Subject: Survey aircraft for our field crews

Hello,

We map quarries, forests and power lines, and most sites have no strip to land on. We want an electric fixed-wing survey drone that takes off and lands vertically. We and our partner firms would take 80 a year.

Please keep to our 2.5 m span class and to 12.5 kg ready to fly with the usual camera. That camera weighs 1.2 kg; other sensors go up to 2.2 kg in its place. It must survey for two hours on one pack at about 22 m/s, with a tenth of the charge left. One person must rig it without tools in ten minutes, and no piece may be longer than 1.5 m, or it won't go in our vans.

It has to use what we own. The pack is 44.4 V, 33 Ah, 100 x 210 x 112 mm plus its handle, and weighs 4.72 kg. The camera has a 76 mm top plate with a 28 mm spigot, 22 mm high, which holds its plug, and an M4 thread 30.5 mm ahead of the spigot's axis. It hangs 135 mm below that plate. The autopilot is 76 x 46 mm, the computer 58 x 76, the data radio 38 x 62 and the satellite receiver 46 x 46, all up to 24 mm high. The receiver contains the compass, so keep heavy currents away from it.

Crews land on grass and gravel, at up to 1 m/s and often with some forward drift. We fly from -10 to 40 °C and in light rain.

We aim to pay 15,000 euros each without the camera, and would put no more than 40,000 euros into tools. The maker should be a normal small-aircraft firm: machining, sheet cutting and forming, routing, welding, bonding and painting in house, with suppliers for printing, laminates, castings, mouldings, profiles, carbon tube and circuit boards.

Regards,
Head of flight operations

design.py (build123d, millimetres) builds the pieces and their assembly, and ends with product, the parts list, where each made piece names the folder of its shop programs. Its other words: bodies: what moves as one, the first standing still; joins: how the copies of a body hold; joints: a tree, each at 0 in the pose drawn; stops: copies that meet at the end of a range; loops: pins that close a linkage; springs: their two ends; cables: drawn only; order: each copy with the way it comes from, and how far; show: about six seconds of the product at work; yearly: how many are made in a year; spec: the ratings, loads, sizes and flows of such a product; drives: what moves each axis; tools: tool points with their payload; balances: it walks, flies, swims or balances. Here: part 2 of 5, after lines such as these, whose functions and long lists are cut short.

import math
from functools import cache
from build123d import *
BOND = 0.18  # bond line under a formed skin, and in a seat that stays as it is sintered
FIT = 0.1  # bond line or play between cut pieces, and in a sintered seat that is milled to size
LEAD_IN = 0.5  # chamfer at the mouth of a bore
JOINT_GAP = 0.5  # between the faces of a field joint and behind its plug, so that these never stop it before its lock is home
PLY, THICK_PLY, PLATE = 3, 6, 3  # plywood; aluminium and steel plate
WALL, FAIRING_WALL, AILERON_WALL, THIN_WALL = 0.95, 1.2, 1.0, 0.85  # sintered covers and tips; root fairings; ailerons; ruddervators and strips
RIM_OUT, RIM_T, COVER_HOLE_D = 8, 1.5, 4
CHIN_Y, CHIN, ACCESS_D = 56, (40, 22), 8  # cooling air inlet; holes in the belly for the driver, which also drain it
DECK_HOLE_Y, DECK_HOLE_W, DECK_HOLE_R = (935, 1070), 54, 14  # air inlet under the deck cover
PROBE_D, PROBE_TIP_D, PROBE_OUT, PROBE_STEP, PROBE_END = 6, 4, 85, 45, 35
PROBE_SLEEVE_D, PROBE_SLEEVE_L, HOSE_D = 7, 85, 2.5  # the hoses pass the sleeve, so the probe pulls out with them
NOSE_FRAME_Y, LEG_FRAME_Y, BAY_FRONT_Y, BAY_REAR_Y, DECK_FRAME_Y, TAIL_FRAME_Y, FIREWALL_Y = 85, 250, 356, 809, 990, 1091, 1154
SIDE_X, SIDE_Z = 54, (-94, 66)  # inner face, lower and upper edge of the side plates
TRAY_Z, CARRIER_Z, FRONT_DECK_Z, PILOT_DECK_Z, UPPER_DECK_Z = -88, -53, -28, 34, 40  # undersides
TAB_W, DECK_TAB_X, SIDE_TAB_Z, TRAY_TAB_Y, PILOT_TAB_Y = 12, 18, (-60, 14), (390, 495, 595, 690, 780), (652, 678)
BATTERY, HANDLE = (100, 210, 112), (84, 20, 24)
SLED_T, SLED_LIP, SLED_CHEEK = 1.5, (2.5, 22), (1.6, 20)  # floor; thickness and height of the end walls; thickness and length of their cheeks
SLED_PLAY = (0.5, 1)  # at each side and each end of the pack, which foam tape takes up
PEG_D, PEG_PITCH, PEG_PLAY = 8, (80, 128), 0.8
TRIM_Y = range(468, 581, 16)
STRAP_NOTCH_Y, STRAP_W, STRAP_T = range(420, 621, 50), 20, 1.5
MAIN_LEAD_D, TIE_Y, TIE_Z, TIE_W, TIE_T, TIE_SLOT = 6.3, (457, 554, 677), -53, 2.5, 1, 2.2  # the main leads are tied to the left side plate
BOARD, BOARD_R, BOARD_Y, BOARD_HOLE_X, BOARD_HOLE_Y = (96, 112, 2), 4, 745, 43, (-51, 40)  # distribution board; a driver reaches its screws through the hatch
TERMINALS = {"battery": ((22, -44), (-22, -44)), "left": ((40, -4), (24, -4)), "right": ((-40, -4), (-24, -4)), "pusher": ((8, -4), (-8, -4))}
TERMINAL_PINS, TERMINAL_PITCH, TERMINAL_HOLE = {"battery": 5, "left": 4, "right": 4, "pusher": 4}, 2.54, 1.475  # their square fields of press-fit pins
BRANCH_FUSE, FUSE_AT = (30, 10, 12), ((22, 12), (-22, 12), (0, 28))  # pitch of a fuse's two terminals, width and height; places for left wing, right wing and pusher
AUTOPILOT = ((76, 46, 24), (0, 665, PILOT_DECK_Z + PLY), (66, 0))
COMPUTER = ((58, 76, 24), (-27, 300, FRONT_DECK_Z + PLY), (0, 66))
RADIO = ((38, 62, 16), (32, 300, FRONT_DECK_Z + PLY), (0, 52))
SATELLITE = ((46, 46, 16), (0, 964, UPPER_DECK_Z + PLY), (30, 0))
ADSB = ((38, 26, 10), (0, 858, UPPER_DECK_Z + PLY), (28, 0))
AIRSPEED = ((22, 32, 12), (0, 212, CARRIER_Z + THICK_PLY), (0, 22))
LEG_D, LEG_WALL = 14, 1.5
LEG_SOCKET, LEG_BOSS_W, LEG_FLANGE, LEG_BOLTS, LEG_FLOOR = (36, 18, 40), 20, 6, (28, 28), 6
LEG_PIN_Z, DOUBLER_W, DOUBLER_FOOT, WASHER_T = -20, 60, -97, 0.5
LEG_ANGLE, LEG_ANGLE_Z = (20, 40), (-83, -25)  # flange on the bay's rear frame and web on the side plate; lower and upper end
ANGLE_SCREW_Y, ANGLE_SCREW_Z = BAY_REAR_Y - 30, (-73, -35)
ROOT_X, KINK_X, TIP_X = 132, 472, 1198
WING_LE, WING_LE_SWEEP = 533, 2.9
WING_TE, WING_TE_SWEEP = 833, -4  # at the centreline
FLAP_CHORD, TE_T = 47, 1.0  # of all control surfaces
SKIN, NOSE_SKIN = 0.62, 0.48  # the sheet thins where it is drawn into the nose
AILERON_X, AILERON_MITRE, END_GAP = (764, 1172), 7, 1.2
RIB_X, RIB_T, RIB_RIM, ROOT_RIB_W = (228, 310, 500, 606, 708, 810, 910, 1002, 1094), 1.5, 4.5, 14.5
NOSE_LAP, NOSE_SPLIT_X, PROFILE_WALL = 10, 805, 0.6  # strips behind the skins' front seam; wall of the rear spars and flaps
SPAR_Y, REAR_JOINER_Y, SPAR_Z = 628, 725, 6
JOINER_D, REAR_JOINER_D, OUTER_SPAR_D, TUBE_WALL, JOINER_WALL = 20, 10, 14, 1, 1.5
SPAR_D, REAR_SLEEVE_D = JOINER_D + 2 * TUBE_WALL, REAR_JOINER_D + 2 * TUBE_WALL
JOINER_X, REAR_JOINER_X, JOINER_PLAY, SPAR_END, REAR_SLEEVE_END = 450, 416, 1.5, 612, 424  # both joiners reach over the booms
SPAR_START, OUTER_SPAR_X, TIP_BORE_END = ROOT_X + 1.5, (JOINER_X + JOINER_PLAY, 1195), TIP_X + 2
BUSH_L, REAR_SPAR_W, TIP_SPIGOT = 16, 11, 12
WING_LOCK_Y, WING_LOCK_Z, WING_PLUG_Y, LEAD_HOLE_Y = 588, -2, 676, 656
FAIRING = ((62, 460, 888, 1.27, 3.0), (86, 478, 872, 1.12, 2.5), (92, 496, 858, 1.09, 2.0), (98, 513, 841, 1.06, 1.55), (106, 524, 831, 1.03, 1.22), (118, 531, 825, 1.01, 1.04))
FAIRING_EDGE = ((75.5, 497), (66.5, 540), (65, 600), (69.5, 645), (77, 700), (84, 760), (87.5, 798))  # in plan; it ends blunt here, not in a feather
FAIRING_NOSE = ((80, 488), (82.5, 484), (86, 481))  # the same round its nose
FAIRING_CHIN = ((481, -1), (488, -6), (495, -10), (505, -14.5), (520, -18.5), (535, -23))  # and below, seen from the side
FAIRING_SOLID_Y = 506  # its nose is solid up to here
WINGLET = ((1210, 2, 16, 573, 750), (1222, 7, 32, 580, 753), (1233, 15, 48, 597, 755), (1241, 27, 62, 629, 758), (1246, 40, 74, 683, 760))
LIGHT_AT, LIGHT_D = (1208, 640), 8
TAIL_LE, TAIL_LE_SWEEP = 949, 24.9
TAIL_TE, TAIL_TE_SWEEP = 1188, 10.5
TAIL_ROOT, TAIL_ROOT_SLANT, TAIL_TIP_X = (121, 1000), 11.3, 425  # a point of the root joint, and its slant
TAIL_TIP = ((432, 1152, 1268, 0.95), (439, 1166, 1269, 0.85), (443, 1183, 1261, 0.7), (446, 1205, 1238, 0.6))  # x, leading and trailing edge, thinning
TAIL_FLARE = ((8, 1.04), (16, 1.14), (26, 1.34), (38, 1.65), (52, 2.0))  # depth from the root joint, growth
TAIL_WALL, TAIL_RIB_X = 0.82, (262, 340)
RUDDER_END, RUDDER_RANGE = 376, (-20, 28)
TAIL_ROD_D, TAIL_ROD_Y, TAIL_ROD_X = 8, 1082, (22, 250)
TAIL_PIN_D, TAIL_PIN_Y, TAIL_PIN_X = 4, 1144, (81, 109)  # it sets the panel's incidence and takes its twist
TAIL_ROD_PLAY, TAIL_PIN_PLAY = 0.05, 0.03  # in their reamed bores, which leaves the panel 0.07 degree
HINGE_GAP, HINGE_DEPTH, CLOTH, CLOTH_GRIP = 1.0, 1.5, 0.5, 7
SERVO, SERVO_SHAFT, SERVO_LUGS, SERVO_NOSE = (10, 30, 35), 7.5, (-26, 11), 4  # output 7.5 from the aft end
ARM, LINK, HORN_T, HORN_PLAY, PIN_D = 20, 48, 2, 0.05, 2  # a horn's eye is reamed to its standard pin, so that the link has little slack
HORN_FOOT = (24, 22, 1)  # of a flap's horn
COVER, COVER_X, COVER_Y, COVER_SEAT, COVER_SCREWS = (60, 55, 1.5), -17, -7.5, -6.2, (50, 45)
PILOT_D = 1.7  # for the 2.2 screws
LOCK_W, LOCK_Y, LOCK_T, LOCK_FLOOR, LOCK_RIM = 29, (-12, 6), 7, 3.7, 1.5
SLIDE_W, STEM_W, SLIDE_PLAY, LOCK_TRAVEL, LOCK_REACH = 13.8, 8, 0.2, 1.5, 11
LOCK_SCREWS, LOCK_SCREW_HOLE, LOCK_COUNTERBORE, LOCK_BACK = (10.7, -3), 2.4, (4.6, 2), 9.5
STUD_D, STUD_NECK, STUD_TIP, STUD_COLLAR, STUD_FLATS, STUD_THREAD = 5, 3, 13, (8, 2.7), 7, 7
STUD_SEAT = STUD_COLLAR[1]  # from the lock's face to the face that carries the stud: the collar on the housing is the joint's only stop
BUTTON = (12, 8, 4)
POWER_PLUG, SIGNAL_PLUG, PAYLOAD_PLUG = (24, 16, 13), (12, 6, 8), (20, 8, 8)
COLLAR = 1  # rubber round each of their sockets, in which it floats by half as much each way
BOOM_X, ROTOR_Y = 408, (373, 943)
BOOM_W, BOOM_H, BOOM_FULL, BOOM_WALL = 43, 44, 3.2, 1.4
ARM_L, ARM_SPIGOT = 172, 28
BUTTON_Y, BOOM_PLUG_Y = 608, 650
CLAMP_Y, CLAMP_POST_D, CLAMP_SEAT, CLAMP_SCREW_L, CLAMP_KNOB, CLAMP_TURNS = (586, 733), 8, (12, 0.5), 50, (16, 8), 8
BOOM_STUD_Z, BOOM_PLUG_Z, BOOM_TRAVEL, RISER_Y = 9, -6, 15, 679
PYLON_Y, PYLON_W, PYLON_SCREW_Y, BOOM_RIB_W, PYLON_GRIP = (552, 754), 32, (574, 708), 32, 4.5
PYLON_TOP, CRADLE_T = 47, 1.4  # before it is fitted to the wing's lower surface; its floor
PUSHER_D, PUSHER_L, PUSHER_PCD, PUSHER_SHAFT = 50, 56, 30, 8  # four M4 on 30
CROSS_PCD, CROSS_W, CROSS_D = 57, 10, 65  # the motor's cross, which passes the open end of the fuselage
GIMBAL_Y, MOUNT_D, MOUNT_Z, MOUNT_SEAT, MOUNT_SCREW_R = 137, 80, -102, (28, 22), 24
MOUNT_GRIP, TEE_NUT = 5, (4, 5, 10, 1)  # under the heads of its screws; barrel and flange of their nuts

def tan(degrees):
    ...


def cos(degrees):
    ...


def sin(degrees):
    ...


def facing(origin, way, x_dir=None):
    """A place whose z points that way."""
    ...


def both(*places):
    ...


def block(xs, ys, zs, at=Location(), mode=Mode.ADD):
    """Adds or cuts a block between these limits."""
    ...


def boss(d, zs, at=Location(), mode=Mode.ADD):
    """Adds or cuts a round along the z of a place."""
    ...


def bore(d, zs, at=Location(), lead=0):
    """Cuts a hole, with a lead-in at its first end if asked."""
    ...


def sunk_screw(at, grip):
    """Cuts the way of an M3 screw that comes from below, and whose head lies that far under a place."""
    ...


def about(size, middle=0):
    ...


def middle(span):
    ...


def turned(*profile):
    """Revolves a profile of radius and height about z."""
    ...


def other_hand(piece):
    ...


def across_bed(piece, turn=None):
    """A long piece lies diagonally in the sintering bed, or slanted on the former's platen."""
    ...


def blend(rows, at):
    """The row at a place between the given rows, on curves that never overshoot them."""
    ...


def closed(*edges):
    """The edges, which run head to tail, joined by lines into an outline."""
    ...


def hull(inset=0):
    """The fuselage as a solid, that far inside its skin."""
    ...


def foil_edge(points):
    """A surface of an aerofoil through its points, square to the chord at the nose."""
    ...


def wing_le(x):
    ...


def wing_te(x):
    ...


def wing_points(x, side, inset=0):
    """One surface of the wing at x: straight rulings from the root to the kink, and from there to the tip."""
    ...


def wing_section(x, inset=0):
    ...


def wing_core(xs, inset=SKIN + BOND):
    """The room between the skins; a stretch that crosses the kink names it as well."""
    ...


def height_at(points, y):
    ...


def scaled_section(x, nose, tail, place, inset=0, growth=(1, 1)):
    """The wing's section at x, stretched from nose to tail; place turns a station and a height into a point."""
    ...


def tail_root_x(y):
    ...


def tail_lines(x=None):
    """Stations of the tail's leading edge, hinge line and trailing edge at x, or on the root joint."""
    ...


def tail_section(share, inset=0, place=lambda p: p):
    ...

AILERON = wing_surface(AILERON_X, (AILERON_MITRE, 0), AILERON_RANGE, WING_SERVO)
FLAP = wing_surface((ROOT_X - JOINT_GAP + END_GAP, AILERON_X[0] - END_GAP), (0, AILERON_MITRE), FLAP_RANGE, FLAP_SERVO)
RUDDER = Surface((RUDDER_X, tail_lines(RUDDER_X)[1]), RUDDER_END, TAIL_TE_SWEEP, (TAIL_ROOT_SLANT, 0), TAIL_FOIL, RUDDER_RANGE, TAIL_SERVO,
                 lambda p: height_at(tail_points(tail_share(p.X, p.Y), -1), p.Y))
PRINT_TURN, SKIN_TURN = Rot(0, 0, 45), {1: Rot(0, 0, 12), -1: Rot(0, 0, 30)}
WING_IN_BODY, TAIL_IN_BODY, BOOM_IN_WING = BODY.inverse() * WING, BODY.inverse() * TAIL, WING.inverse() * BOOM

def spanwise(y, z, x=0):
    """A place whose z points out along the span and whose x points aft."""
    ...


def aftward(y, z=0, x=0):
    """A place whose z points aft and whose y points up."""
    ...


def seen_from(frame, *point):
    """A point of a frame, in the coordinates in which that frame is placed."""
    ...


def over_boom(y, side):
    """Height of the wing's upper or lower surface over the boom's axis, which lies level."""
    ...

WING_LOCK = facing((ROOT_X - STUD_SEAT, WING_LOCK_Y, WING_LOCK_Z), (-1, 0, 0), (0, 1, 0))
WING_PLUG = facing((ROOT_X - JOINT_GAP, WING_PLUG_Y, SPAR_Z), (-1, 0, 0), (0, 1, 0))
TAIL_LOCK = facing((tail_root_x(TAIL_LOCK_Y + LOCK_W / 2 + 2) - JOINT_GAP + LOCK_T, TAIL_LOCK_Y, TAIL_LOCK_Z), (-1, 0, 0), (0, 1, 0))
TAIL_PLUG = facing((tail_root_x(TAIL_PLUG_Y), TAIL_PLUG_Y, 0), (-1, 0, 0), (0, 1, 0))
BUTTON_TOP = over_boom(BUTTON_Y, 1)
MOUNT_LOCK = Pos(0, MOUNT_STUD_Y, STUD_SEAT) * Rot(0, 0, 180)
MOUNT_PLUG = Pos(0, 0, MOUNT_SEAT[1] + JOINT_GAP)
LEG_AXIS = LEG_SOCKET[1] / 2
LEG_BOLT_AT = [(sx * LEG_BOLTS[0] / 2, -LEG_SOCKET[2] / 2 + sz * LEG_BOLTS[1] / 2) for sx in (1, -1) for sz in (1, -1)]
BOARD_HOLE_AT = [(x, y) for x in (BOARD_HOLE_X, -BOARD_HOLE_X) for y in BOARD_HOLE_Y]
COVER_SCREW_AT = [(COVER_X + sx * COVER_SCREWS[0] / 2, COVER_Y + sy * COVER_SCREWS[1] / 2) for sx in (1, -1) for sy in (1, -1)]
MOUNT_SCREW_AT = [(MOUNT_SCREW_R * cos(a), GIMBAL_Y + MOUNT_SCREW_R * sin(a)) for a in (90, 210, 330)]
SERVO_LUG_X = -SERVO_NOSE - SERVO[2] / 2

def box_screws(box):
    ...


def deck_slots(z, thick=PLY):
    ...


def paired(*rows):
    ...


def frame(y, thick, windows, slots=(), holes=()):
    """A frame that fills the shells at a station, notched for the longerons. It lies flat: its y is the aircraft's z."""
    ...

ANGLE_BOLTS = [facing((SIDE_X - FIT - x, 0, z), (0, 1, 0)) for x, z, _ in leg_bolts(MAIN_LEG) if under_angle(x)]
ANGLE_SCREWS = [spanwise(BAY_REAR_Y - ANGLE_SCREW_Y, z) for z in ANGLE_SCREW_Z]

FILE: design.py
def make_left_leg_angle():
    """Lies in the corner of side plate and rear frame, under two of the leg socket's bolts. It leads the drag of a foot into the side plate's face."""
    with BuildPart() as angle:
        with BuildSketch(Plane.XY.offset(LEG_ANGLE_Z[0])):
            Rectangle(LEG_ANGLE[0], PLATE, align=Align.MIN)
            Rectangle(PLATE, LEG_ANGLE[1], align=Align.MIN)
        extrude(amount=LEG_ANGLE_Z[1] - LEG_ANGLE_Z[0])
        for place in ANGLE_BOLTS:
            bore(3.2, (0, PLATE), place)
        for place in ANGLE_SCREWS:
            bore(3, (0, PLATE), place)  # M3
    return angle.part


def make_right_leg_angle():
    return other_hand(make_left_leg_angle())


def make_deck_frame():
    windows = [(0, 72, 2 * (DECK_HOLE_W / 2 + RIM_OUT + 2), 36, 5), (0, 8, 136, 48, 20), (0, -50, 104, 48, 23)]
    return frame(DECK_FRAME_Y, PLY, windows, deck_slots(UPPER_DECK_Z))


def make_tail_frame():
    return frame(TAIL_FRAME_Y, PLY, [(0, 29, 56, 44, 20), (0, -42, 56, 22, 10)])


def diagonals(pcd):
    return [(pcd / 2 * cos(a), pcd / 2 * sin(a)) for a in range(45, 360, 90)]


def make_firewall():
    """Its middle is open for the motor's screw heads and leads; the cross is screwed to it from behind."""
    air = [(33 * cos(a), 33 * sin(a), 11 if a % 90 else 16) for a in (20, 90, 160, 200, 270, 340)]
    return frame(FIREWALL_Y, PLATE, [], holes=[(0, 0, 42), *air, *((x, z, 3) for x, z in diagonals(CROSS_PCD))])  # M3


def make_pusher_cross():
    with BuildPart() as cross:
        with BuildSketch() as outline:
            for angle in (45, -45):
                SlotOverall(CROSS_D, CROSS_W, rotation=angle)
            fillet(outline.vertices().sort_by_distance((0, 0, 0))[:4], 6)
            Circle(6, mode=Mode.SUBTRACT)
            with Locations(*diagonals(PUSHER_PCD)):  # motor base: four M4 on 30
                Circle(2.25, mode=Mode.SUBTRACT)
            with Locations(*diagonals(CROSS_PCD)):
                Circle(1.7, mode=Mode.SUBTRACT)
        extrude(amount=PLATE)
    return cross.part


def deck(ys, width, windows=(), boxes=(), holes=(), thick=PLY):
    """A flat deck between two frames, with two tabs into each."""
    with BuildPart() as part:
        with BuildSketch():
            with Locations((0, middle(ys))):
                Rectangle(width, ys[1] - ys[0])
                with GridLocations(2 * DECK_TAB_X, 1, 2, 1):
                    Rectangle(TAB_W, ys[1] - ys[0] + 2 * PLY)
            for x, y, w, h, r in windows:
                with Locations((x, y)):
                    RectangleRounded(w, h, r, mode=Mode.SUBTRACT)
            for x, y, d in (*((x, y, 3.4) for box in boxes for x, y, _ in box_screws(box)), *holes):
                with Locations((x, y)):
                    Circle(d / 2, mode=Mode.SUBTRACT)
        extrude(amount=thick)
    return part.part


def make_payload_carrier():
    windows = [(0, GIMBAL_Y, 22, 22, 10), *paired((23, 208, 16, 50, 7))]
    return deck((NOSE_FRAME_Y + PLY, LEG_FRAME_Y), MOUNT_D, windows, [AIRSPEED], [(x, y, TEE_NUT[0]) for x, y in MOUNT_SCREW_AT], THICK_PLY)


def make_front_deck():
    notch = (0, BAY_FRONT_Y, 2 * DECK_TAB_X - TAB_W, 30, 4)  # for the main leads
    return deck((LEG_FRAME_Y + PLY, BAY_FRONT_Y), 2 * (SIDE_X + PLY), [(*COMPUTER[1][:2], 40, 46, 8), (*RADIO[1][:2], 24, 34, 8), notch], [COMPUTER, RADIO])


def make_upper_deck():
    return deck((BAY_REAR_Y + PLY, DECK_FRAME_Y), 56, [(0, 831, 36, 18, 6), (0, 910, 36, 38, 8)], [SATELLITE, ADSB])


def make_battery_tray():
    windows = [(0, y, 58, 84, 10) for y in (412, 506, 600)] + [(0, BOARD_Y + 2, 68, 96, 12)]
    pegs = paired(*((PEG_PITCH[0] / 2, y, PEG_D + PEG_PLAY) for y in sorted({y for station in TRIM_Y for y in about(PEG_PITCH[1], station)})))
    holes = [*pegs, *((x, BOARD_Y + y, 3.4) for x, y in BOARD_HOLE_AT), *((x, y, ACCESS_D) for x, y, _ in box_screws(AUTOPILOT))]
    with BuildPart() as tray:
        add(deck((BAY_FRONT_Y + PLY, BAY_REAR_Y), 2 * SIDE_X, windows, holes=holes))
        with BuildSketch(), Locations(*paired(*((SIDE_X + PLY / 2, y) for y in TRAY_TAB_Y))):
            Rectangle(PLY, TAB_W)
        extrude(amount=PLY)
        with BuildSketch(), Locations(*paired(*((SIDE_X, y) for y in STRAP_NOTCH_Y))):
            Rectangle(2 * SIDE_X - BATTERY[0], STRAP_W + 2)
        extrude(amount=PLY, mode=Mode.SUBTRACT)
    return tray.part


def make_battery_sled():
    """Stays on its pack, which it holds between two end walls. The straps keep its four pegs in the tray; its origin is under the pack's middle."""
    side, end = BATTERY[0] / 2 + SLED_PLAY[0], BATTERY[1] / 2 + SLED_PLAY[1]
    (lip, height), (cheek, reach) = SLED_LIP, SLED_CHEEK
    with BuildPart() as corner:
        with BuildSketch(Plane.YZ):
            Polygon((end - reach, -SLED_T), (end + lip, -SLED_T), (end + lip, height), (end - 2, height), (end - reach, 4), align=None)
        extrude(amount=side + cheek, both=True)
        block(about(2 * side), (0, end), (0, height), mode=Mode.SUBTRACT)
    with BuildPart() as sled:
        with BuildSketch():
            Rectangle(BATTERY[0], 2 * end)
            with GridLocations(1, end - reach + 2, 1, 2):
                RectangleRounded(60, end - reach - 10, 10, mode=Mode.SUBTRACT)
        extrude(amount=-SLED_T)
        with PolarLocations(0, 2):
            add(corner.part)
        with BuildSketch(Plane.XY.offset(-SLED_T)), GridLocations(*PEG_PITCH, 2, 2):
            Circle(PEG_D / 2)
        extrude(amount=-PLY)
        chamfer(sled.edges().group_by(Axis.Z)[0], LEAD_IN)
    return sled.part


def make_side_plate():
    """A wall of the battery bay: it leads the wing's lift from the sleeves into tray and frames."""
    ys = (BAY_FRONT_Y + PLY, BAY_REAR_Y)
    windows = [(412, -39, 80, 72), (412, 31, 80, 48), (505, -39, 86, 72), (505, 31, 86, 48), (614, -30, 108, 90), (582, 40, 46, 30), (AUTOPILOT[1][1], 50, 40, 18), (724, -25, 82, 96), (770, 44, 54, 22)]
    slots = [(y, z + PLY / 2, TAB_W, PLY) for z, tabs in ((TRAY_Z, TRAY_TAB_Y), (PILOT_DECK_Z, PILOT_TAB_Y)) for y in tabs]
    slots += [(y, z, TIE_W + 1, TIE_SLOT) for y in TIE_Y for z in about(2 * MAIN_LEAD_D + TIE_SLOT, TIE_Z)]
    with BuildPart() as plate:
        with BuildSketch(Plane.YZ):
            with Locations((middle(ys), middle(SIDE_Z))):
                Rectangle(ys[1] - ys[0], SIDE_Z[1] - SIDE_Z[0])
            with Locations(*((middle(ys), z) for z in SIDE_TAB_Z)):
                Rectangle(ys[1] - ys[0] + 2 * PLY, TAB_W)
            for y, z, w, h in windows:
                with Locations((y, z)):
                    RectangleRounded(w, h, min(14, h / 2 - 1), mode=Mode.SUBTRACT)
            for y, z, w, h in slots:
                with Locations((y, z)):
                    Rectangle(w + 2 * FIT, h + 2 * FIT, mode=Mode.SUBTRACT)
            for y, d in ((SPAR_Y, SPAR_D), (REAR_JOINER_Y, REAR_SLEEVE_D)):
                with Locations(seen_from(WING_IN_BODY, 0, y, SPAR_Z)[1:]):
                    Circle(d / 2 + FIT, mode=Mode.SUBTRACT)
            with Locations(*((ANGLE_SCREW_Y, z) for z in ANGLE_SCREW_Z)):
                Circle(1.7, mode=Mode.SUBTRACT)
        extrude(amount=PLY / 2, both=True)
    return plate.part


def make_autopilot_deck():
    """A shelf between the side plates, ahead of the distribution board, which so lies open under the hatch."""
    with BuildPart() as part:
        with BuildSketch():
            with Locations(AUTOPILOT[1][:2]):
                Rectangle(2 * SIDE_X, AUTOPILOT[0][1])
            with Locations(*((0, y) for y in PILOT_TAB_Y)):
                Rectangle(2 * (SIDE_X + PLY), TAB_W)
            with Locations(AUTOPILOT[1][:2]):
                RectangleRounded(48, 24, 8, mode=Mode.SUBTRACT)
            with Locations(*(p[:2] for p in box_screws(AUTOPILOT))):
                Circle(1.7, mode=Mode.SUBTRACT)
        extrude(amount=PLY)
    return part.part


def make_distribution_board():
    with BuildPart() as board:
        with BuildSketch():
            RectangleRounded(BOARD[0], BOARD[1], BOARD_R)
            with Locations(*BOARD_HOLE_AT):
                Circle(1.6, mode=Mode.SUBTRACT)
            for name, count in TERMINAL_PINS.items():
                with Locations(*TERMINALS[name]), GridLocations(TERMINAL_PITCH, TERMINAL_PITCH, count, count):
                    Circle(TERMINAL_HOLE / 2, mode=Mode.SUBTRACT)
            with Locations(*((x + dx, y) for x, y in FUSE_AT for dx in about(BRANCH_FUSE[0]))), GridLocations(TERMINAL_PITCH, TERMINAL_PITCH, 4, 4):
                Circle(TERMINAL_HOLE / 2, mode=Mode.SUBTRACT)
        extrude(amount=BOARD[2])
    return board.part


def make_leg_socket():
    """Its origin is on the leg's axis, at the closed upper end."""
    width, depth, length = LEG_SOCKET
    with BuildPart() as socket:
        with BuildSketch(), Locations((0, -LEG_AXIS)):
            Rectangle(width, LEG_FLANGE, align=(Align.CENTER, Align.MIN))
            Rectangle(LEG_BOSS_W, depth, align=(Align.CENTER, Align.MIN))
        extrude(amount=-length)
        bore(LEG_D + FIT, (0, length - LEG_FLOOR), Pos(0, 0, -length), lead=LEAD_IN)
        for x, z in LEG_BOLT_AT:
            bore(3, (0, LEG_FLANGE), aftward(-LEG_AXIS, z, x))  # M3
        bore(3, about(LEG_BOSS_W), spanwise(0, LEG_PIN_Z))  # M3 from either side, for the screw that keeps the leg
    return socket.part


TAIL_SOCKET_X = (TAIL_ROD_X[0] - 2, 62)


def make_tail_socket():
    """Takes the inner ends of the two tail rods, against the tail frame."""
    start, end = TAIL_SOCKET_X
    with BuildPart() as socket:
        for place in both(TAIL_IN_BODY * spanwise(TAIL_ROD_Y, 0)):
            boss(TAIL_ROD_D + 6, (start - 12, end), place)
        with BuildSketch(Plane.XZ.offset(-TAIL_FRAME_Y)):
            Polygon((-12, -29), (12, -29), (47, 8), (38, 20), (22, 4), (-22, 4), (-38, 20), (-47, 8), align=None)
        extrude(amount=3)
        for place in both(TAIL_IN_BODY * facing((end, TAIL_ROD_Y, 0), (-1, 0, 0), (0, 1, 0))):
            bore(TAIL_ROD_D, (0, end - start), place, lead=1)
    return socket.part


def lock_pocket(at, depth=STUD_SEAT, play=2 * FIT):
    """Cuts the seat of a quick lock: the housing's pocket, the way of the button, and holes for stud and screws."""
    block(about(LOCK_W + 2 * play), (LOCK_Y[0] - play, LOCK_Y[1] + play), (-depth - 1, LOCK_T), at, Mode.SUBTRACT)
    block(about(STEM_W + 1), (0, LOCK_REACH + 10), (-depth - 1, LOCK_T + FIT), at, Mode.SUBTRACT)
    lock_holes(at)


def lock_holes(at):
    bore(STUD_D + 0.5, (LOCK_T, LOCK_T + LOCK_BACK + 1), at)
    for x in (LOCK_SCREWS[0], -LOCK_SCREWS[0]):
        bore(PILOT_D, (LOCK_T, LOCK_T + LOCK_BACK + 1), at * Pos(x, LOCK_SCREWS[1]))


def lock_block(at, depth=STUD_SEAT, mode=Mode.ADD, back=20):
    block(about(LOCK_W + 3), (LOCK_Y[0] - back, LOCK_Y[1] + 20), (-depth - 5, LOCK_T + LOCK_BACK), at, mode)


def make_payload_mount():
    """Goes up through the belly and is screwed to the carrier from below. The payload's spigot goes up into it, and a quick lock holds its stud."""
    height, seat_d, seat_h = CARRIER_Z - MOUNT_Z, *MOUNT_SEAT
    with BuildPart() as mount:
        turned((seat_d / 2 + FIT, JOINT_GAP), (MOUNT_D / 2, JOINT_GAP), (MOUNT_D / 2, height), (MOUNT_D / 2 - 1.5, height), (MOUNT_D / 2 - 1.5, 3),
               (seat_d / 2 + 2, 3), (seat_d / 2 + 2, seat_h + 2), (0, seat_h + 2), (0, seat_h + JOINT_GAP), (seat_d / 2 + FIT, seat_h + JOINT_GAP))
        block(*plug_holder(PAYLOAD_PLUG, 1.5 + COLLAR), (1, PAYLOAD_PLUG[2] + 1.5), MOUNT_PLUG)
        plug_pocket(MOUNT_PLUG, PAYLOAD_PLUG, 1)
        bore(seat_d + 2 * FIT, (JOINT_GAP, 2), lead=0.8)
        for x, y in MOUNT_SCREW_AT:
            boss(9, (1, height), Pos(x, y - GIMBAL_Y))
        block(about(LOCK_W + 5), (-MOUNT_D / 2, -seat_d / 2 - 1), (JOINT_GAP, STUD_SEAT + LOCK_T + LOCK_BACK))
        boss(MOUNT_D, (0, height), mode=Mode.INTERSECT)
        lock_pocket(MOUNT_LOCK)
        for x, y in MOUNT_SCREW_AT:
            sunk_screw(Pos(x, y - GIMBAL_Y, height), MOUNT_GRIP)
    return mount.part


def tube(d, wall, length):
    with BuildPart() as part:
        with BuildSketch():
            Circle(d / 2)
            Circle(d / 2 - wall, mode=Mode.SUBTRACT)
        extrude(amount=length)
    return part.part


def make_probe_sleeve():
    return tube(PROBE_SLEEVE_D, (PROBE_SLEEVE_D - PROBE_D) / 2, PROBE_SLEEVE_L)


# ---------------------------------------------------------------- wing


def plug_holder(size, wall):
    """Width and height of a plug or socket with that much round it."""
    return about(size[0] + 2 * wall), about(size[1] + 2 * wall)


def plug_pocket(at, size, way):
    """Cuts the seat of a socket in its collar (way 1) or of a plug (way -1), and the way for its wires behind it."""
    w, h, depth = size
    block(*plug_holder(size, BOND + COLLAR * (way > 0)), sorted((-way * 4, way * (depth + JOINT_GAP * (way < 0)))), at, Mode.SUBTRACT)
    block(about(w - 2), about(h - 1.6), sorted((0, way * (depth + 8))), at, Mode.SUBTRACT)


def stud_seat(lock):
    """The face that carries the stud of a lock; its z points at the lock."""
    return lock * Pos(0, 0, -STUD_SEAT)


def fairing_form(xs, inset):
    rows = (*FAIRING, (ROOT_X, wing_le(ROOT_X), wing_te(ROOT_X), 1, 1))
    stations = [(x, *blend(rows, x)) for x in (xs[0] + (xs[1] - xs[0]) * k / 15 for k in range(16))]
    return Solid.make_loft([scaled_section(ROOT_X, nose + 2 * inset, tail, lambda y, z: Vector(x, y, z), inset, growth) for x, nose, tail, *growth in stations])


@cache
def make_left_root_fairing():
    """Blends the wing into the fuselage, and carries sleeves, lock and socket."""
    face = ROOT_X - JOINT_GAP
    with BuildPart() as room:
        add(fairing_form((FAIRING[0][0] + 1, face - 2.5), FAIRING_WALL))
        block((0, face), (0, FAIRING_SOLID_Y), (-60, 60), mode=Mode.SUBTRACT)
        for y, d in ((SPAR_Y, SPAR_D), (REAR_JOINER_Y, REAR_SLEEVE_D)):
            boss(d + 4, (0, face), spanwise(y, SPAR_Z), Mode.SUBTRACT)
            block((0, face), about(2, y), (-60, 60), mode=Mode.SUBTRACT)
        lock_block(WING_LOCK, mode=Mode.SUBTRACT, back=2)
        block(*plug_holder(POWER_PLUG, 1.5 + COLLAR), (0, POWER_PLUG[2] + 2), WING_PLUG, Mode.SUBTRACT)
    with BuildPart() as fairing:
        add(fairing_form((FAIRING[0][0], face), 0))
        add(room.part, mode=Mode.SUBTRACT)
        add(WING_IN_BODY.inverse() * hull(-FIT), mode=Mode.SUBTRACT)
        with BuildSketch():
            with BuildLine():
                Spline(*FAIRING_EDGE)
                Polyline(FAIRING_EDGE[0], *FAIRING_NOSE, (0, FAIRING_NOSE[-1][1]), (0, FAIRING_EDGE[-1][1]), FAIRING_EDGE[-1])
            make_face()
        extrude(amount=50, dir=(0, 0, 1), mode=Mode.SUBTRACT)
        with BuildSketch(Plane.YZ):
            Polygon((FAIRING_CHIN[0][0], 50), (0, 50), (0, -50), (FAIRING_CHIN[-1][0], -50), *FAIRING_CHIN[::-1], align=None)
        extrude(amount=face, dir=(1, 0, 0), mode=Mode.SUBTRACT)
        for y, d in ((SPAR_Y, SPAR_D), (REAR_JOINER_Y, REAR_SLEEVE_D)):
            bore(d + 2 * BOND, (0, face), facing((face, y, SPAR_Z), (-1, 0, 0)), lead=LEAD_IN)
        lock_pocket(WING_LOCK)
        plug_pocket(WING_PLUG, POWER_PLUG, 1)
    return across_bed(fairing.part)


def make_right_root_fairing():
    return other_hand(make_left_root_fairing())


def cover_outline(grow=0):
    with BuildSketch() as sketch, Locations((COVER_X, COVER_Y)):
        RectangleRounded(COVER[0] + 2 * grow, COVER[1] + 2 * grow, 4 + grow)
    return sketch.sketch


def skin_windows(side):
    """The openings of the upper or the lower skin, in plan."""
    def above(y):
        return seen_from(BOOM_IN_WING, 0, y, over_boom(y, side))[:2]

    with BuildSketch() as sketch:
        with Locations(above(BUTTON_Y)):
            RectangleRounded(BUTTON[0] + 1, BUTTON[1] + 1, 2.5)
        if side < 0:
            with Locations(above(RISER_Y)):
                RectangleRounded(26, 20, 5)
            with Locations(*map(above, PYLON_SCREW_Y)):
                Circle(4.5)
            with Locations(*(Pos(s.bay.position.X, s.bay.position.Y) * Rot(0, 0, WING_TE_SWEEP) * Pos(0, 0.3) for s in (AILERON, FLAP))):
                add(cover_outline(0.5))
    return sketch.sketch

@cache
def wing_skin(side):
    def section(x):
        outer, inner = wing_points(x, side), wing_points(x, side, NOSE_SKIN)[:5] + wing_points(x, side, SKIN)[5:]
        outer[0].Z = inner[0].Z = side * BOND / 2
        land = Edge.make_line(outer[-1], outer[-1] + (inner[-1] - outer[-1]) * 0.7)  # the trimmed edge is broken inside
        return closed(foil_edge(outer), land, foil_edge(inner).trim(0, 0.995).reversed())

    with BuildPart() as skin:
        loft([Face(section(x)) for x in (ROOT_X, KINK_X, TIP_X - FIT)], ruled=True)
        extrude(skin_windows(side), 40, both=True, mode=Mode.SUBTRACT)
    return across_bed(skin.part, SKIN_TURN[side])


def make_left_upper_skin():
    return wing_skin(1)


def make_left_lower_skin():
    return wing_skin(-1)


def make_right_upper_skin():
    return other_hand(wing_skin(1))


def make_right_lower_skin():
    return other_hand(wing_skin(-1))


def clear_rear_spar():
    block((-ROOT_X - TIP_X, TIP_X), (-REAR_SPAR_W - FIT / 2, 10), (-30, 30), AILERON.frame, Mode.SUBTRACT)


def rib(x):
    """A rib of the skins' plastic, round its middle plane. It ends at the nose strip and at the rear spar."""
    nose, spar = wing_le(x), SPAR_D if x < SPAR_END else OUTER_SPAR_D
    end = wing_te(x + RIB_T / 2) - FLAP_CHORD - REAR_SPAR_W - FIT
    bays = [(nose + NOSE_LAP + 8, SPAR_Y - spar / 2 - 7), (SPAR_Y + spar / 2 + 7, REAR_JOINER_Y - 14 if x < REAR_SLEEVE_END else end - 8)]
    flat = Plane.YZ.offset(x + RIB_T / 2)
    with BuildPart() as part:
        with BuildSketch(Plane.YZ):
            add(Face(flat.to_local_coords(wing_section(x + RIB_T / 2, SKIN + BOND))))
            with Locations((nose + NOSE_LAP + 2 * FIT - 20, 0), (end + 20, 0)):
                Rectangle(40, 60, mode=Mode.SUBTRACT)
            for ends in bays:
                heights = [[height_at(wing_points(x, side), y) for side in (1, -1)] for y in ends]
                radii = [(top - bottom) / 2 - RIB_RIM for top, bottom in heights]
                with BuildSketch(mode=Mode.SUBTRACT):
                    for y, r, z, way in zip(ends, radii, heights, (1, -1)):
                        with Locations((y + way * r, middle(z))):
                            Circle(r)
                    make_hull()
            for y, d in [(SPAR_Y, spar)] + [(REAR_JOINER_Y, REAR_SLEEVE_D)] * (x < REAR_SLEEVE_END):
                with Locations((y, SPAR_Z)):
                    Circle(d / 2 + FIT, mode=Mode.SUBTRACT)
        extrude(amount=RIB_T / 2, both=True)
    return part.part


def make_rib_a():
    return rib(RIB_X[0])


def make_rib_b():
    return rib(RIB_X[1])


def make_rib_c():
    return rib(RIB_X[2])


def make_rib_d():
    return rib(RIB_X[3])


def make_rib_e():
    return rib(RIB_X[4])


def make_rib_f():
    return rib(RIB_X[5])


def make_rib_g():
    return rib(RIB_X[6])


def make_rib_h():
    return rib(RIB_X[7])


def make_rib_i():
    return rib(RIB_X[8])


def nose_strip(*xs):
    """Lies behind the front seam of the skins, which both lap on it."""
    with BuildPart() as part:
        add(wing_core(xs, NOSE_SKIN + BOND))
        add(wing_core((xs[0] - 1, *xs[1:-1], xs[-1] + 1), NOSE_SKIN + BOND + THIN_WALL), mode=Mode.SUBTRACT)
        with BuildSketch():
            Polygon((ROOT_X, 0), (TIP_X, 0), *((x, wing_le(x) + NOSE_LAP) for x in (TIP_X, KINK_X, ROOT_X)), align=None)
        extrude(amount=30, both=True, mode=Mode.INTERSECT)
    return across_bed(part.part)


@cache
def make_left_inner_nose_strip():
    return nose_strip(ROOT_X + ROOT_RIB_W + 2 * FIT, BOOM_X - BOOM_RIB_W / 2 - 2 * FIT)


@cache
def make_left_middle_nose_strip():
    return nose_strip(BOOM_X + BOOM_RIB_W / 2 + 2 * FIT, KINK_X, NOSE_SPLIT_X - FIT)


@cache
def make_left_outer_nose_strip():
    return nose_strip(NOSE_SPLIT_X + FIT, TIP_X - TIP_SPIGOT - 2 * FIT)


def make_right_inner_nose_strip():
    return other_hand(make_left_inner_nose_strip())


def make_right_middle_nose_strip():
    return other_hand(make_left_middle_nose_strip())


def make_right_outer_nose_strip():
    return other_hand(make_left_outer_nose_strip())


@cache
def make_left_root_rib():
    with BuildPart() as room:
        add(wing_core((ROOT_X + 2, ROOT_X + ROOT_RIB_W + 1), SKIN + BOND + 1.2))
        block((-TIP_X, 0), (-REAR_SPAR_W - 2, 10), (-30, 30), AILERON.frame, Mode.SUBTRACT)
        for y, z, d in ((SPAR_Y, SPAR_Z, SPAR_D + 4), (REAR_JOINER_Y, SPAR_Z, REAR_SLEEVE_D + 4), (WING_LOCK_Y, WING_LOCK_Z, 14)):
            boss(d, (0, KINK_X), spanwise(y, z), Mode.SUBTRACT)
        block(*plug_holder(POWER_PLUG, 2), (-20, 0), WING_PLUG, Mode.SUBTRACT)
    with BuildPart() as part:
        add(wing_core((ROOT_X, ROOT_X + ROOT_RIB_W)))
        add(room.part, mode=Mode.SUBTRACT)
        clear_rear_spar()
        for y, d in ((SPAR_Y, SPAR_D + 2 * FIT), (REAR_JOINER_Y, REAR_SLEEVE_D + FIT)):
            bore(d, (ROOT_X, KINK_X), spanwise(y, SPAR_Z), lead=LEAD_IN)
        bore(5, (-10, 0), stud_seat(WING_LOCK))  # M4 insert
        plug_pocket(WING_PLUG, POWER_PLUG, -1)
    return part.part


def make_right_root_rib():
    return other_hand(make_left_root_rib())


PYLON_SEATS = [over_boom(y, -1) for y in PYLON_SCREW_Y]  # where pylon and boom rib meet, through the skin


@cache
def make_left_boom_rib():
    """The hard point over the boom: a box round spar and rear sleeve, with inserts for the pylon and a guide for the lock's button."""
    xs = about(BOOM_RIB_W, BOOM_X)
    with BuildPart() as room:
        add(wing_core((xs[0] - 1, xs[1] + 1), SKIN + BOND + 1.1))
        for y, d in ((SPAR_Y, SPAR_D), (REAR_JOINER_Y, REAR_SLEEVE_D)):
            boss(d + 3.5, xs, spanwise(y, SPAR_Z), Mode.SUBTRACT)
            block(xs, about(2.5, y), (-30, 30), mode=Mode.SUBTRACT)
        block(about(BUTTON[0] + 4, BOOM_X), (BUTTON_Y - 6, SPAR_Y), (-30, 30), mode=Mode.SUBTRACT)
        block((-TIP_X, 0), (-REAR_SPAR_W - 2, 10), (-30, 30), AILERON.frame, Mode.SUBTRACT)
        for y in PYLON_SCREW_Y:
            boss(10, (0, 80), BOOM_IN_WING * Pos(0, y), Mode.SUBTRACT)
        block(about(2, BOOM_X), (WING_LE, BUTTON_Y), (-30, 30), mode=Mode.SUBTRACT)
        block(about(2, BOOM_X), (PYLON_SCREW_Y[1], WING_TE), (-30, 30), mode=Mode.SUBTRACT)
        block((xs[1] - 2, xs[1] + 2), (SPAR_Y, PYLON_SCREW_Y[1] + 5), (-30, 30), mode=Mode.SUBTRACT)
    with BuildPart() as part:
        add(wing_core(xs))
        add(room.part, mode=Mode.SUBTRACT)
        clear_rear_spar()
        for y, d in ((SPAR_Y, SPAR_D), (REAR_JOINER_Y, REAR_SLEEVE_D)):
            bore(d + 2 * BOND, xs, spanwise(y, SPAR_Z), lead=LEAD_IN)
        bore(12, xs, spanwise(LEAD_HOLE_Y, SPAR_Z))  # leads for servos and light
        for y, z in zip(PYLON_SCREW_Y, PYLON_SEATS):
            boss(8.4, (z, z + 3), BOOM_IN_WING * Pos(0, y))
            bore(5, (z, z + 11), BOOM_IN_WING * Pos(0, y))  # M4 insert
        block(about(26), about(20, RISER_Y), (0, PYLON_TOP), BOOM_IN_WING, Mode.SUBTRACT)
        block(about(STEM_W + 0.6), about(PLATE + 0.6, BUTTON_Y), (0, 80), BOOM_IN_WING, Mode.SUBTRACT)
        block(about(BUTTON[0] + 1), about(BUTTON[1] + 1, BUTTON_Y), (BUTTON_TOP - BUTTON[2] - LOCK_TRAVEL - 0.5, 80), BOOM_IN_WING, Mode.SUBTRACT)
    return part.part


def make_right_boom_rib():
    return other_hand(make_left_boom_rib())


def make_spar_bush():
    """Centres the outer spar in the main one."""
    bore_r, outer_r = OUTER_SPAR_D / 2 + BOND, JOINER_D / 2 - BOND
    with BuildPart() as bush:
        turned((bore_r, 0), (outer_r - 0.5, 0), (outer_r, 0.5), (outer_r, BUSH_L - 0.5), (outer_r - 0.5, BUSH_L), (bore_r, BUSH_L))
    return bush.part


def make_sleeve_plug():
    """Closes the wing's rear sleeve, so that the rear joiner stays centred."""
    r, depth = REAR_JOINER_D / 2 - BOND, REAR_SLEEVE_END - REAR_JOINER_X - JOINER_PLAY
    with BuildPart() as part:
        turned((0, -depth), (r - 0.5, -depth), (r, 0.5 - depth), (r, 0), (REAR_SLEEVE_D / 2, 0), (REAR_SLEEVE_D / 2, 1.5), (0, 1.5))
    return part.part


def hinge_x(x):
    """A place on the span, measured along the aileron's hinge line."""
    return (x - AILERON_X[0]) / cos(WING_TE_SWEEP)


REAR_SPAR_X = (hinge_x(ROOT_X + 1), hinge_x(TIP_X - TIP_SPIGOT) - FIT)


def rear_spar_section():
    """A channel that closes the skins' rear edge. The hinge cloths lie on its shelf, ahead of which it rises to the upper skin."""
    wall, lean, step = PROFILE_WALL, tan(-AILERON.slope - 2), HINGE_GAP / 2 - CLOTH_GRIP - HINGE_GAP

    def shelf(y):
        return AILERON.top - HINGE_DEPTH - CLOTH / 2 + (HINGE_GAP / 2 - y) * lean - 0.02

    def top(y):
        return AILERON.top - SKIN - FIT / 2 - y * tan(8.5)

    def bottom(y):
        return AILERON.bottom + SKIN + FIT / 2 + y * tan(3)

    return [(0, bottom(0)), (0, shelf(0)), (step, shelf(step)), (step, top(step)), (-REAR_SPAR_W, top(-REAR_SPAR_W)), (-REAR_SPAR_W, top(-REAR_SPAR_W) - wall),
            (step - wall, top(step - wall) - wall), (step - wall, shelf(step - wall) - wall), (-wall, shelf(-wall) - wall), (-wall, bottom(-wall) + wall), (step, bottom(step) + wall), (step, bottom(step))]


def make_rear_spar():
    """A length of drawn profile, of the skins' plastic, so that it grows as these do."""
    with BuildPart() as part:
        with BuildSketch(Plane.YZ):
            Polygon(*rear_spar_section(), align=None)
        extrude(amount=(REAR_SPAR_X[1] - REAR_SPAR_X[0]) / 2, both=True)
    return part.part


def between_ends(xs, mitres):
    """Trims a piece along a hinge line to two slanted ends."""
    (a, b), (m, n) = xs, (tan(angle) for angle in mitres)
    add(Solid.extrude(Face(Wire.make_polygon([(a - 10 * m, -10, -40), (b - 10 * n, -10, -40), (b + 60 * n, 60, -40), (a + 60 * m, 60, -40)])), (0, 0, 80)), mode=Mode.INTERSECT)


def stub_room(surface, xs, front, wall):
    """The hollow in the fixed trailing edge beside a control surface."""
    deep = surface.chord * (1 - 3.4 / (surface.top - surface.bottom))
    with BuildPart() as room:
        with BuildSketch(Plane.YZ.offset(xs[0] - 20)):
            Polygon(*((y, surface.wedge(y)[side < 0] - side * wall) for y, side in ((front, -1), (deep, -1), (deep, 1), (front, 1))), align=None)
        extrude(amount=xs[1] - xs[0] + 40)
        between_ends(xs, [surface.mitres[1]] * 2)
    return surface.frame * room.part


def winglet_form(rows, inset):
    sections = []
    for x, z, cant, nose, tail in rows:
        ratio = (tail - nose) / (wing_te(TIP_X) - wing_le(TIP_X))
        thin = ratio * (1 - cant / 150)
        sections.append(scaled_section(TIP_X, nose + inset * (1 + cant / 30), tail, lambda y, h: Vector(x - h * sin(cant), y, z + h * cos(cant)), inset, (thin, thin)))
    return Solid.make_loft(sections)


LIGHT = facing((*LIGHT_AT, height_at(wing_points(TIP_X, -1), LIGHT_AT[1]) + 2), (0, 0, 1))


@cache
def make_left_winglet():
    """The upturned tip, with a spigot into the skins and the stub of trailing edge beside the aileron."""
    rows = ((TIP_X, 0, 0, wing_le(TIP_X), wing_te(TIP_X)), *WINGLET)
    stub = [Wire.make_polygon([(x, wing_te(x) + y, z) for y, z in ((FIT - FLAP_CHORD, AILERON.bottom + 0.05), (-0.05, 0.03 - TE_T / 2), (-0.05, TE_T / 2 - 0.03), (FIT - FLAP_CHORD, AILERON.top - 0.06))])
            for x in (AILERON_X[1] + END_GAP, TIP_X)]
    with BuildPart() as room:
        add(winglet_form(((TIP_X + 2, *rows[0][1:]), *rows[1:4]), WALL))
        add(wing_core((TIP_X - TIP_SPIGOT - 1, TIP_X + 3), SKIN + BOND + WALL))
        block((0, TIP_X + 4), (wing_te(TIP_X) - FLAP_CHORD - 2, WING_TE), (-30, 60), mode=Mode.SUBTRACT)
        block((0, TIP_X + 1), about(OUTER_SPAR_D + 4, SPAR_Y), (-30, 30), mode=Mode.SUBTRACT)
        boss(LIGHT_D + 4, (-5, 5), LIGHT, Mode.SUBTRACT)
        add(stub_room(AILERON, (AILERON.length + 2 * END_GAP, hinge_x(TIP_X) - 1), 1.2, WALL + FIT))
        boss(6, (-6, 3), AILERON.frame * aftward(0, middle((AILERON.top, AILERON.bottom)), hinge_x(TIP_X - TIP_SPIGOT / 2)))  # lets the powder out
    with BuildPart() as winglet:
        add(winglet_form(rows, 0))
        add(wing_core((TIP_X - TIP_SPIGOT, TIP_X), SKIN + BOND + FIT / 2))
        loft([Face(s) for s in stub], ruled=True)
        add(room.part, mode=Mode.SUBTRACT)
        bore(OUTER_SPAR_D + 0.5, (TIP_X - TIP_SPIGOT, TIP_BORE_END), spanwise(SPAR_Y, SPAR_Z), lead=LEAD_IN)
        bore(LIGHT_D + 2 * BOND, (-10, 6), LIGHT)
    return winglet.part


def make_right_winglet():
    return other_hand(make_left_winglet())


# ---------------------------------------------------------------- control surfaces and servo bays


def surface_section(surface, wall):
    """Outline and hollow of a control surface: a wedge, bevelled under the slot for its cloth hinge."""
    def slot(y, side, grow=0):
        return y, surface.axis.position.Z + (y - HINGE_GAP / 2) * tan(surface.slope + 2) + side * (CLOTH / 2 + FIT + grow)

    def skin(y, side, inset=0):
        return y, surface.wedge(y)[side < 0] - side * inset

    knee, back = surface.axis.position.Z - 1.4, HINGE_GAP / 2 + CLOTH_GRIP + 0.3
    foot = HINGE_GAP + (knee - surface.bottom) * tan(-surface.travel[0] + 1)
    deep = surface.chord * (1 - 3.4 * wall / (surface.top - surface.bottom))
    outline = [(HINGE_GAP, knee), skin(foot, -1), skin(surface.chord, -1), skin(surface.chord, 1), skin(HINGE_GAP, 1), slot(HINGE_GAP, 1), slot(back, 1), slot(back, -1), slot(HINGE_GAP, -1)]
    hollow = [(HINGE_GAP + 1.4 * wall, knee - 0.2), skin(foot + 0.75 * wall, -1, wall), skin(deep, -1, wall), skin(deep, 1, wall), skin(back + wall, 1, wall), slot(back + wall, -1, wall)]
    return outline, hollow


def wedge_profile(surface, wall):
    outline, hollow = surface_section(surface, wall)
    with BuildPart() as part:
        with BuildSketch(Plane.YZ.offset(-20)):
            Polygon(*outline, align=None)
            Polygon(*hollow, align=None, mode=Mode.SUBTRACT)
        extrude(amount=surface.length + 40)
        between_ends((0, surface.length), surface.mitres)
    return part.part


def horn(surface, root):
    """Round its middle plane; it reaches that far into the surface's underside."""
    eye, foot = (HINGE_GAP / 2, surface.axis.position.Z - ARM), surface_section(surface, 0)[0][1][0]
    with BuildPart() as part:
        with BuildSketch(Plane.YZ):
            with Locations(eye):
                Circle(2.6)
            Polygon((foot + 1, surface.wedge(foot + 1)[1] + root), (-1.2, eye[1] + 1.9), (1.9, eye[1] - 2.2), (24, surface.wedge(24)[1] + root), align=None)
            with Locations(eye):
                Circle((PIN_D + HORN_PLAY) / 2, mode=Mode.SUBTRACT)
        extrude(amount=HORN_T / 2, both=True)
    return part.part


def control_surface(surface, wall):
    """A sintered wedge with its horn."""
    with BuildPart() as part:
        add(wedge_profile(surface, wall))
        with BuildSketch(Plane.YZ.offset(surface.horn_x)):
            Polygon(*surface_section(surface, wall)[1], align=None)
        extrude(amount=HORN_T / 2, both=True)
        add(Pos(surface.horn_x, 0) * horn(surface, wall / 2))
    return part.part


@cache
def make_left_flap():
    """Between root and aileron."""
    return wedge_profile(FLAP, PROFILE_WALL)


def make_right_flap():
    return other_hand(make_left_flap())


def make_flap_horn():
    """Bonded under the flap by its foot."""
    width, length, thick = HORN_FOOT
    front = surface_section(FLAP, 0)[0][1][0]
    with BuildPart() as part:
        with BuildSketch(Plane.YZ):
            Polygon(*((y, FLAP.wedge(y)[1] - FIT - drop) for y, drop in ((front, thick), (front + length, thick), (front + length, 0), (front, 0))), align=None)
        extrude(amount=width / 2, both=True)
        add(horn(FLAP, -FIT - thick / 2))
    return part.part


@cache
def make_left_aileron():
    return across_bed(control_surface(AILERON, AILERON_WALL))


def make_right_aileron():
    return other_hand(make_left_aileron())


@cache
def make_left_ruddervator():
    return control_surface(RUDDER, THIN_WALL)


def make_right_ruddervator():
    return other_hand(make_left_ruddervator())


def hinge_cloth(surface):
    with BuildPart() as cloth:
        with BuildSketch():
            RectangleRounded(round(surface.length) - 8, 2 * CLOTH_GRIP + HINGE_GAP, 1)
        extrude(amount=CLOTH / 2, both=True)
    return cloth.part


def make_aileron_hinge():
    return hinge_cloth(AILERON)


def make_flap_hinge():
    return hinge_cloth(FLAP)


def make_ruddervator_hinge():
    return hinge_cloth(RUDDER)


BAY_X, BAY_Y = (-SERVO_NOSE - SERVO[2] - 5, 6), (SERVO_SHAFT - SERVO[1] - 0.6, SERVO_SHAFT + 0.6)


@cache
def bay_frame():
    """Walls, posts and cover seat round a flat servo; the origin is on its shaft, in the plane of its arm."""
    with BuildPart() as part:
        block((BAY_X[0] - 1.2, BAY_X[1] + 1.2), (BAY_Y[0] - 1.2, BAY_Y[1] + 1.2), (COVER_SEAT, 30))
        block(about(12.4, SERVO_LUG_X), (SERVO_LUGS[0] - 5.2, SERVO_LUGS[1] + 5.2), (COVER_SEAT, 8))
        block(BAY_X, BAY_Y, (COVER_SEAT, 31), mode=Mode.SUBTRACT)
        for x, y in COVER_SCREW_AT:
            boss(6, (COVER_SEAT, COVER_SEAT + 7.5), Pos(x, y))
        extrude(Pos(0, 0, COVER_SEAT + 1.3) * cover_outline(4), -4)
    return part.part


def bay_openings(at):
    """Cuts the cover's recess, the servo's room, the pilot holes and the lead's way."""
    extrude(at * Pos(0, 0, COVER_SEAT) * cover_outline(0.2), -8, mode=Mode.SUBTRACT)
    block(BAY_X, BAY_Y, (COVER_SEAT - 1, SERVO[0] / 2 + 0.3), at, Mode.SUBTRACT)
    block(about(10, SERVO_LUG_X), (SERVO_LUGS[0] - 4, SERVO_LUGS[1] + 4), (COVER_SEAT - 1, 1), at, Mode.SUBTRACT)
    for y in SERVO_LUGS:
        bore(PILOT_D, (0, 6.2), at * Pos(SERVO_LUG_X, y))
    for x, y in COVER_SCREW_AT:
        bore(PILOT_D, (COVER_SEAT - 1, COVER_SEAT + 6), at * Pos(x, y))
    bore(7, (BAY_X[0] - 3, BAY_X[0] + 1), at * spanwise(middle(BAY_Y), 0))


@cache
def servo_frame(surface):
    xs = about(140, surface.bay.position.X)
    with BuildPart() as part:
        add(surface.bay * bay_frame())
        add(wing_core(xs), mode=Mode.INTERSECT)
        extrude(surface.bay * Pos(0, 0, COVER_SEAT) * cover_outline(), 1)
        bay_openings(surface.bay)
        bore(OUTER_SPAR_D + 1, xs, spanwise(SPAR_Y, SPAR_Z))
    return part.part


def make_left_servo_frame():
    return servo_frame(AILERON)


def make_right_servo_frame():
    return other_hand(servo_frame(AILERON))


def make_left_flap_servo_frame():
    return servo_frame(FLAP)


def make_right_flap_servo_frame():
    return other_hand(servo_frame(FLAP))


def make_servo_cover():
    with BuildPart() as cover:
        with BuildSketch():
            add(cover_outline())
            SlotOverall(18, HORN_T + 2, rotation=90, mode=Mode.SUBTRACT)
            with Locations(*COVER_SCREW_AT):
                Circle(1.25, mode=Mode.SUBTRACT)
        extrude(amount=COVER[2] / 2, both=True)
    return cover.part


# ---------------------------------------------------------------- tail


def tail_tip_form():
    nose, _, tail = tail_lines(TAIL_TIP_X)
    sections = [tail_section(1)]
    for x, front, back, thin in TAIL_TIP:
        ratio = (back - front) / (tail - nose)
        sections.append(tail_section(1, place=lambda p: Vector(x, front + (p.Y - nose) * ratio, p.Z * ratio * thin)))
    return Solid.make_loft(sections)


@cache
def make_left_tail_panel():
    rod, pin = spanwise(TAIL_ROD_Y, 0), spanwise(TAIL_PIN_Y, 0)
    with BuildPart() as room:
        loft([Face(tail_section(share, TAIL_WALL)) for share in (0, 1)], ruled=True)
        block((-20, 2), (-50, 250), (-20, 20), Pos(*TAIL_ROOT) * Rot(0, 0, TAIL_ROOT_SLANT), Mode.SUBTRACT)
        block((TAIL_TIP_X - 2, TAIL_TIP_X + 2), (TAIL_LE, TAIL_TE + 100), (-20, 20), mode=Mode.SUBTRACT)
        block((-50, 400), (-1.8, 10), (-20, 20), RUDDER.frame, Mode.SUBTRACT)
        block((-200, 200), (-CLOTH_GRIP - 2, 0), (-1.5, 8), RUDDER.frame * RUDDER.cloth, Mode.SUBTRACT)
        boss(TAIL_ROD_D + 3, (0, TAIL_ROD_X[1] + 2), rod, Mode.SUBTRACT)
        block((0, TAIL_ROD_X[1] + 2), about(1.2, TAIL_ROD_Y), (-20, 20), mode=Mode.SUBTRACT)
        block((0, TAIL_PIN_X[1] + 1.5), about(TAIL_PIN_D + 4, TAIL_PIN_Y), (-20, 20), mode=Mode.SUBTRACT)
        for x in TAIL_RIB_X:
            block(about(1.2, x), (TAIL_LE, tail_lines(x)[2]), (-20, 20), mode=Mode.SUBTRACT)
            for share in (0.35, 0.6):
                boss(8, about(1.2, x), spanwise(tail_lines(x)[0] * (1 - share) + tail_lines(x)[1] * share, 0))  # lets the powder out
        lock_block(TAIL_LOCK, STUD_SEAT - 3, Mode.SUBTRACT)
        boss(10, (-11, 0), stud_seat(TAIL_LOCK), Mode.SUBTRACT)
        block(*plug_holder(SIGNAL_PLUG, 1.5), (-SIGNAL_PLUG[2] - 2, 5), TAIL_PLUG, Mode.SUBTRACT)
        add(RUDDER.bay * bay_frame(), mode=Mode.SUBTRACT)
        add(stub_room(RUDDER, (RUDDER.length + 2 * END_GAP, RUDDER.length + TAIL_TIP_X - RUDDER_END - 2), -3, TAIL_WALL + 0.5))
    with BuildPart() as panel:
        loft([Face(tail_section(share)) for share in (0, 1)], ruled=True)
        add(tail_tip_form())
        with BuildSketch(RUDDER.frame):
            end = RUDDER.length + END_GAP
            Polygon((-30, -0.05), (end, -0.05), (end + 60 * tan(TAIL_TE_SWEEP), 60), (-30, 60), align=None)
        extrude(amount=20, both=True, mode=Mode.SUBTRACT)
        add(room.part, mode=Mode.SUBTRACT)
        block(about(round(RUDDER.length) - 7), (-HINGE_GAP / 2 - CLOTH_GRIP - 0.3, 0), about(CLOTH + 2 * FIT), RUDDER.frame * RUDDER.cloth, Mode.SUBTRACT)
        bore(TAIL_ROD_D - TAIL_ROD_PLAY + 2 * BOND, (0, TAIL_ROD_X[1]), rod)
        bore(TAIL_PIN_D - TAIL_PIN_PLAY + 2 * BOND, (0, TAIL_PIN_X[1]), pin)
        lock_pocket(TAIL_LOCK, STUD_SEAT - 1, JOINT_GAP)
        bore(5, (-9.5, 0), stud_seat(TAIL_LOCK))  # M4 insert
        plug_pocket(TAIL_PLUG, SIGNAL_PLUG, -1)
        block(*plug_holder(SIGNAL_PLUG, COLLAR + JOINT_GAP), (-JOINT_GAP, 4), TAIL_PLUG, Mode.SUBTRACT)  # the socket's collar stands into the slanted joint
        bay_openings(RUDDER.bay)
        bore(7, (0, tail_root_x(TAIL_ROOT[1] + 26) + 6), spanwise(TAIL_ROOT[1] + 26, 0))  # lets the powder out
    return panel.part


def make_right_tail_panel():
    return other_hand(make_left_tail_panel())


def tail_flare(rows, inset):
    """The panel's root section carried on into the fuselage, growing as it goes."""
    nose, _, tail = tail_lines()

    def place(depth, grow):
        def moved(p):
            share = (p.Y - nose) / (tail - nose)
            y = p.Y - depth * (tan(TAIL_LE_SWEEP) * (1 - share) + tan(TAIL_TE_SWEEP) * share)
            return Vector(tail_root_x(y) - depth, y, p.Z * grow)
        return moved

    return Solid.make_loft([tail_section(0, inset, place(*row)) for row in rows])


@cache
def make_left_tail_root():
    """Blends the tail panel into the fuselage, and carries its lock and socket. The bores for rod and pin are reamed in one jig."""
    rod, pin = spanwise(TAIL_ROD_Y, 0), spanwise(TAIL_PIN_Y, 0)
    with BuildPart() as room:
        add(tail_flare(((2.5, 1.01), *TAIL_FLARE[:-1], (TAIL_FLARE[-1][0] - 1, TAIL_FLARE[-1][1])), WALL))
        boss(TAIL_ROD_D + 5, (0, TAIL_TIP_X), rod, Mode.SUBTRACT)
        block((0, TAIL_TIP_X), about(TAIL_PIN_D + 4, TAIL_PIN_Y), (-20, 20), mode=Mode.SUBTRACT)
        lock_block(TAIL_LOCK, mode=Mode.SUBTRACT)
        block(*plug_holder(SIGNAL_PLUG, 1.5 + COLLAR), (-5, SIGNAL_PLUG[2] + 2), TAIL_PLUG, Mode.SUBTRACT)
    with BuildPart() as root:
        add(tail_flare(((JOINT_GAP, 1), *TAIL_FLARE), 0))
        add(room.part, mode=Mode.SUBTRACT)
        add(TAIL_IN_BODY.inverse() * hull(-FIT), mode=Mode.SUBTRACT)
        lock_pocket(TAIL_LOCK)
        bore(TAIL_ROD_D, (0, TAIL_TIP_X), rod)
        bore(TAIL_PIN_D, (0, TAIL_TIP_X), pin)
        plug_pocket(TAIL_PLUG, SIGNAL_PLUG, 1)
    return root.part


def make_right_tail_root():
    return other_hand(make_left_tail_root())


# ---------------------------------------------------------------- booms

BOOM_Y = (ROTOR_Y[0] + ARM_L, ROTOR_Y[1] - ARM_L)
CLAMP_Z = -BOOM_H / 2 - CLAMP_SEAT[1]  # where the thumb screws bear
PYLON_HEADS = [z - PYLON_GRIP for z in PYLON_SEATS]  # seats of the pylon's screws, sunk in its cradle


def pylon_outline(inset=0):
    ends = (PYLON_Y[0] + 14, PYLON_Y[1] - 20)
    with BuildSketch(Plane.XY.offset(BOOM_H / 2 - 4)) as sketch:
        with Locations((0, middle(ends))):
            Rectangle(PYLON_W - 2 * inset, ends[1] - ends[0])
        for y, tip in zip(ends, PYLON_Y):
            with Locations((0, y)):
                Ellipse(PYLON_W / 2 - inset, abs(tip - y) - inset)
    return sketch.sketch
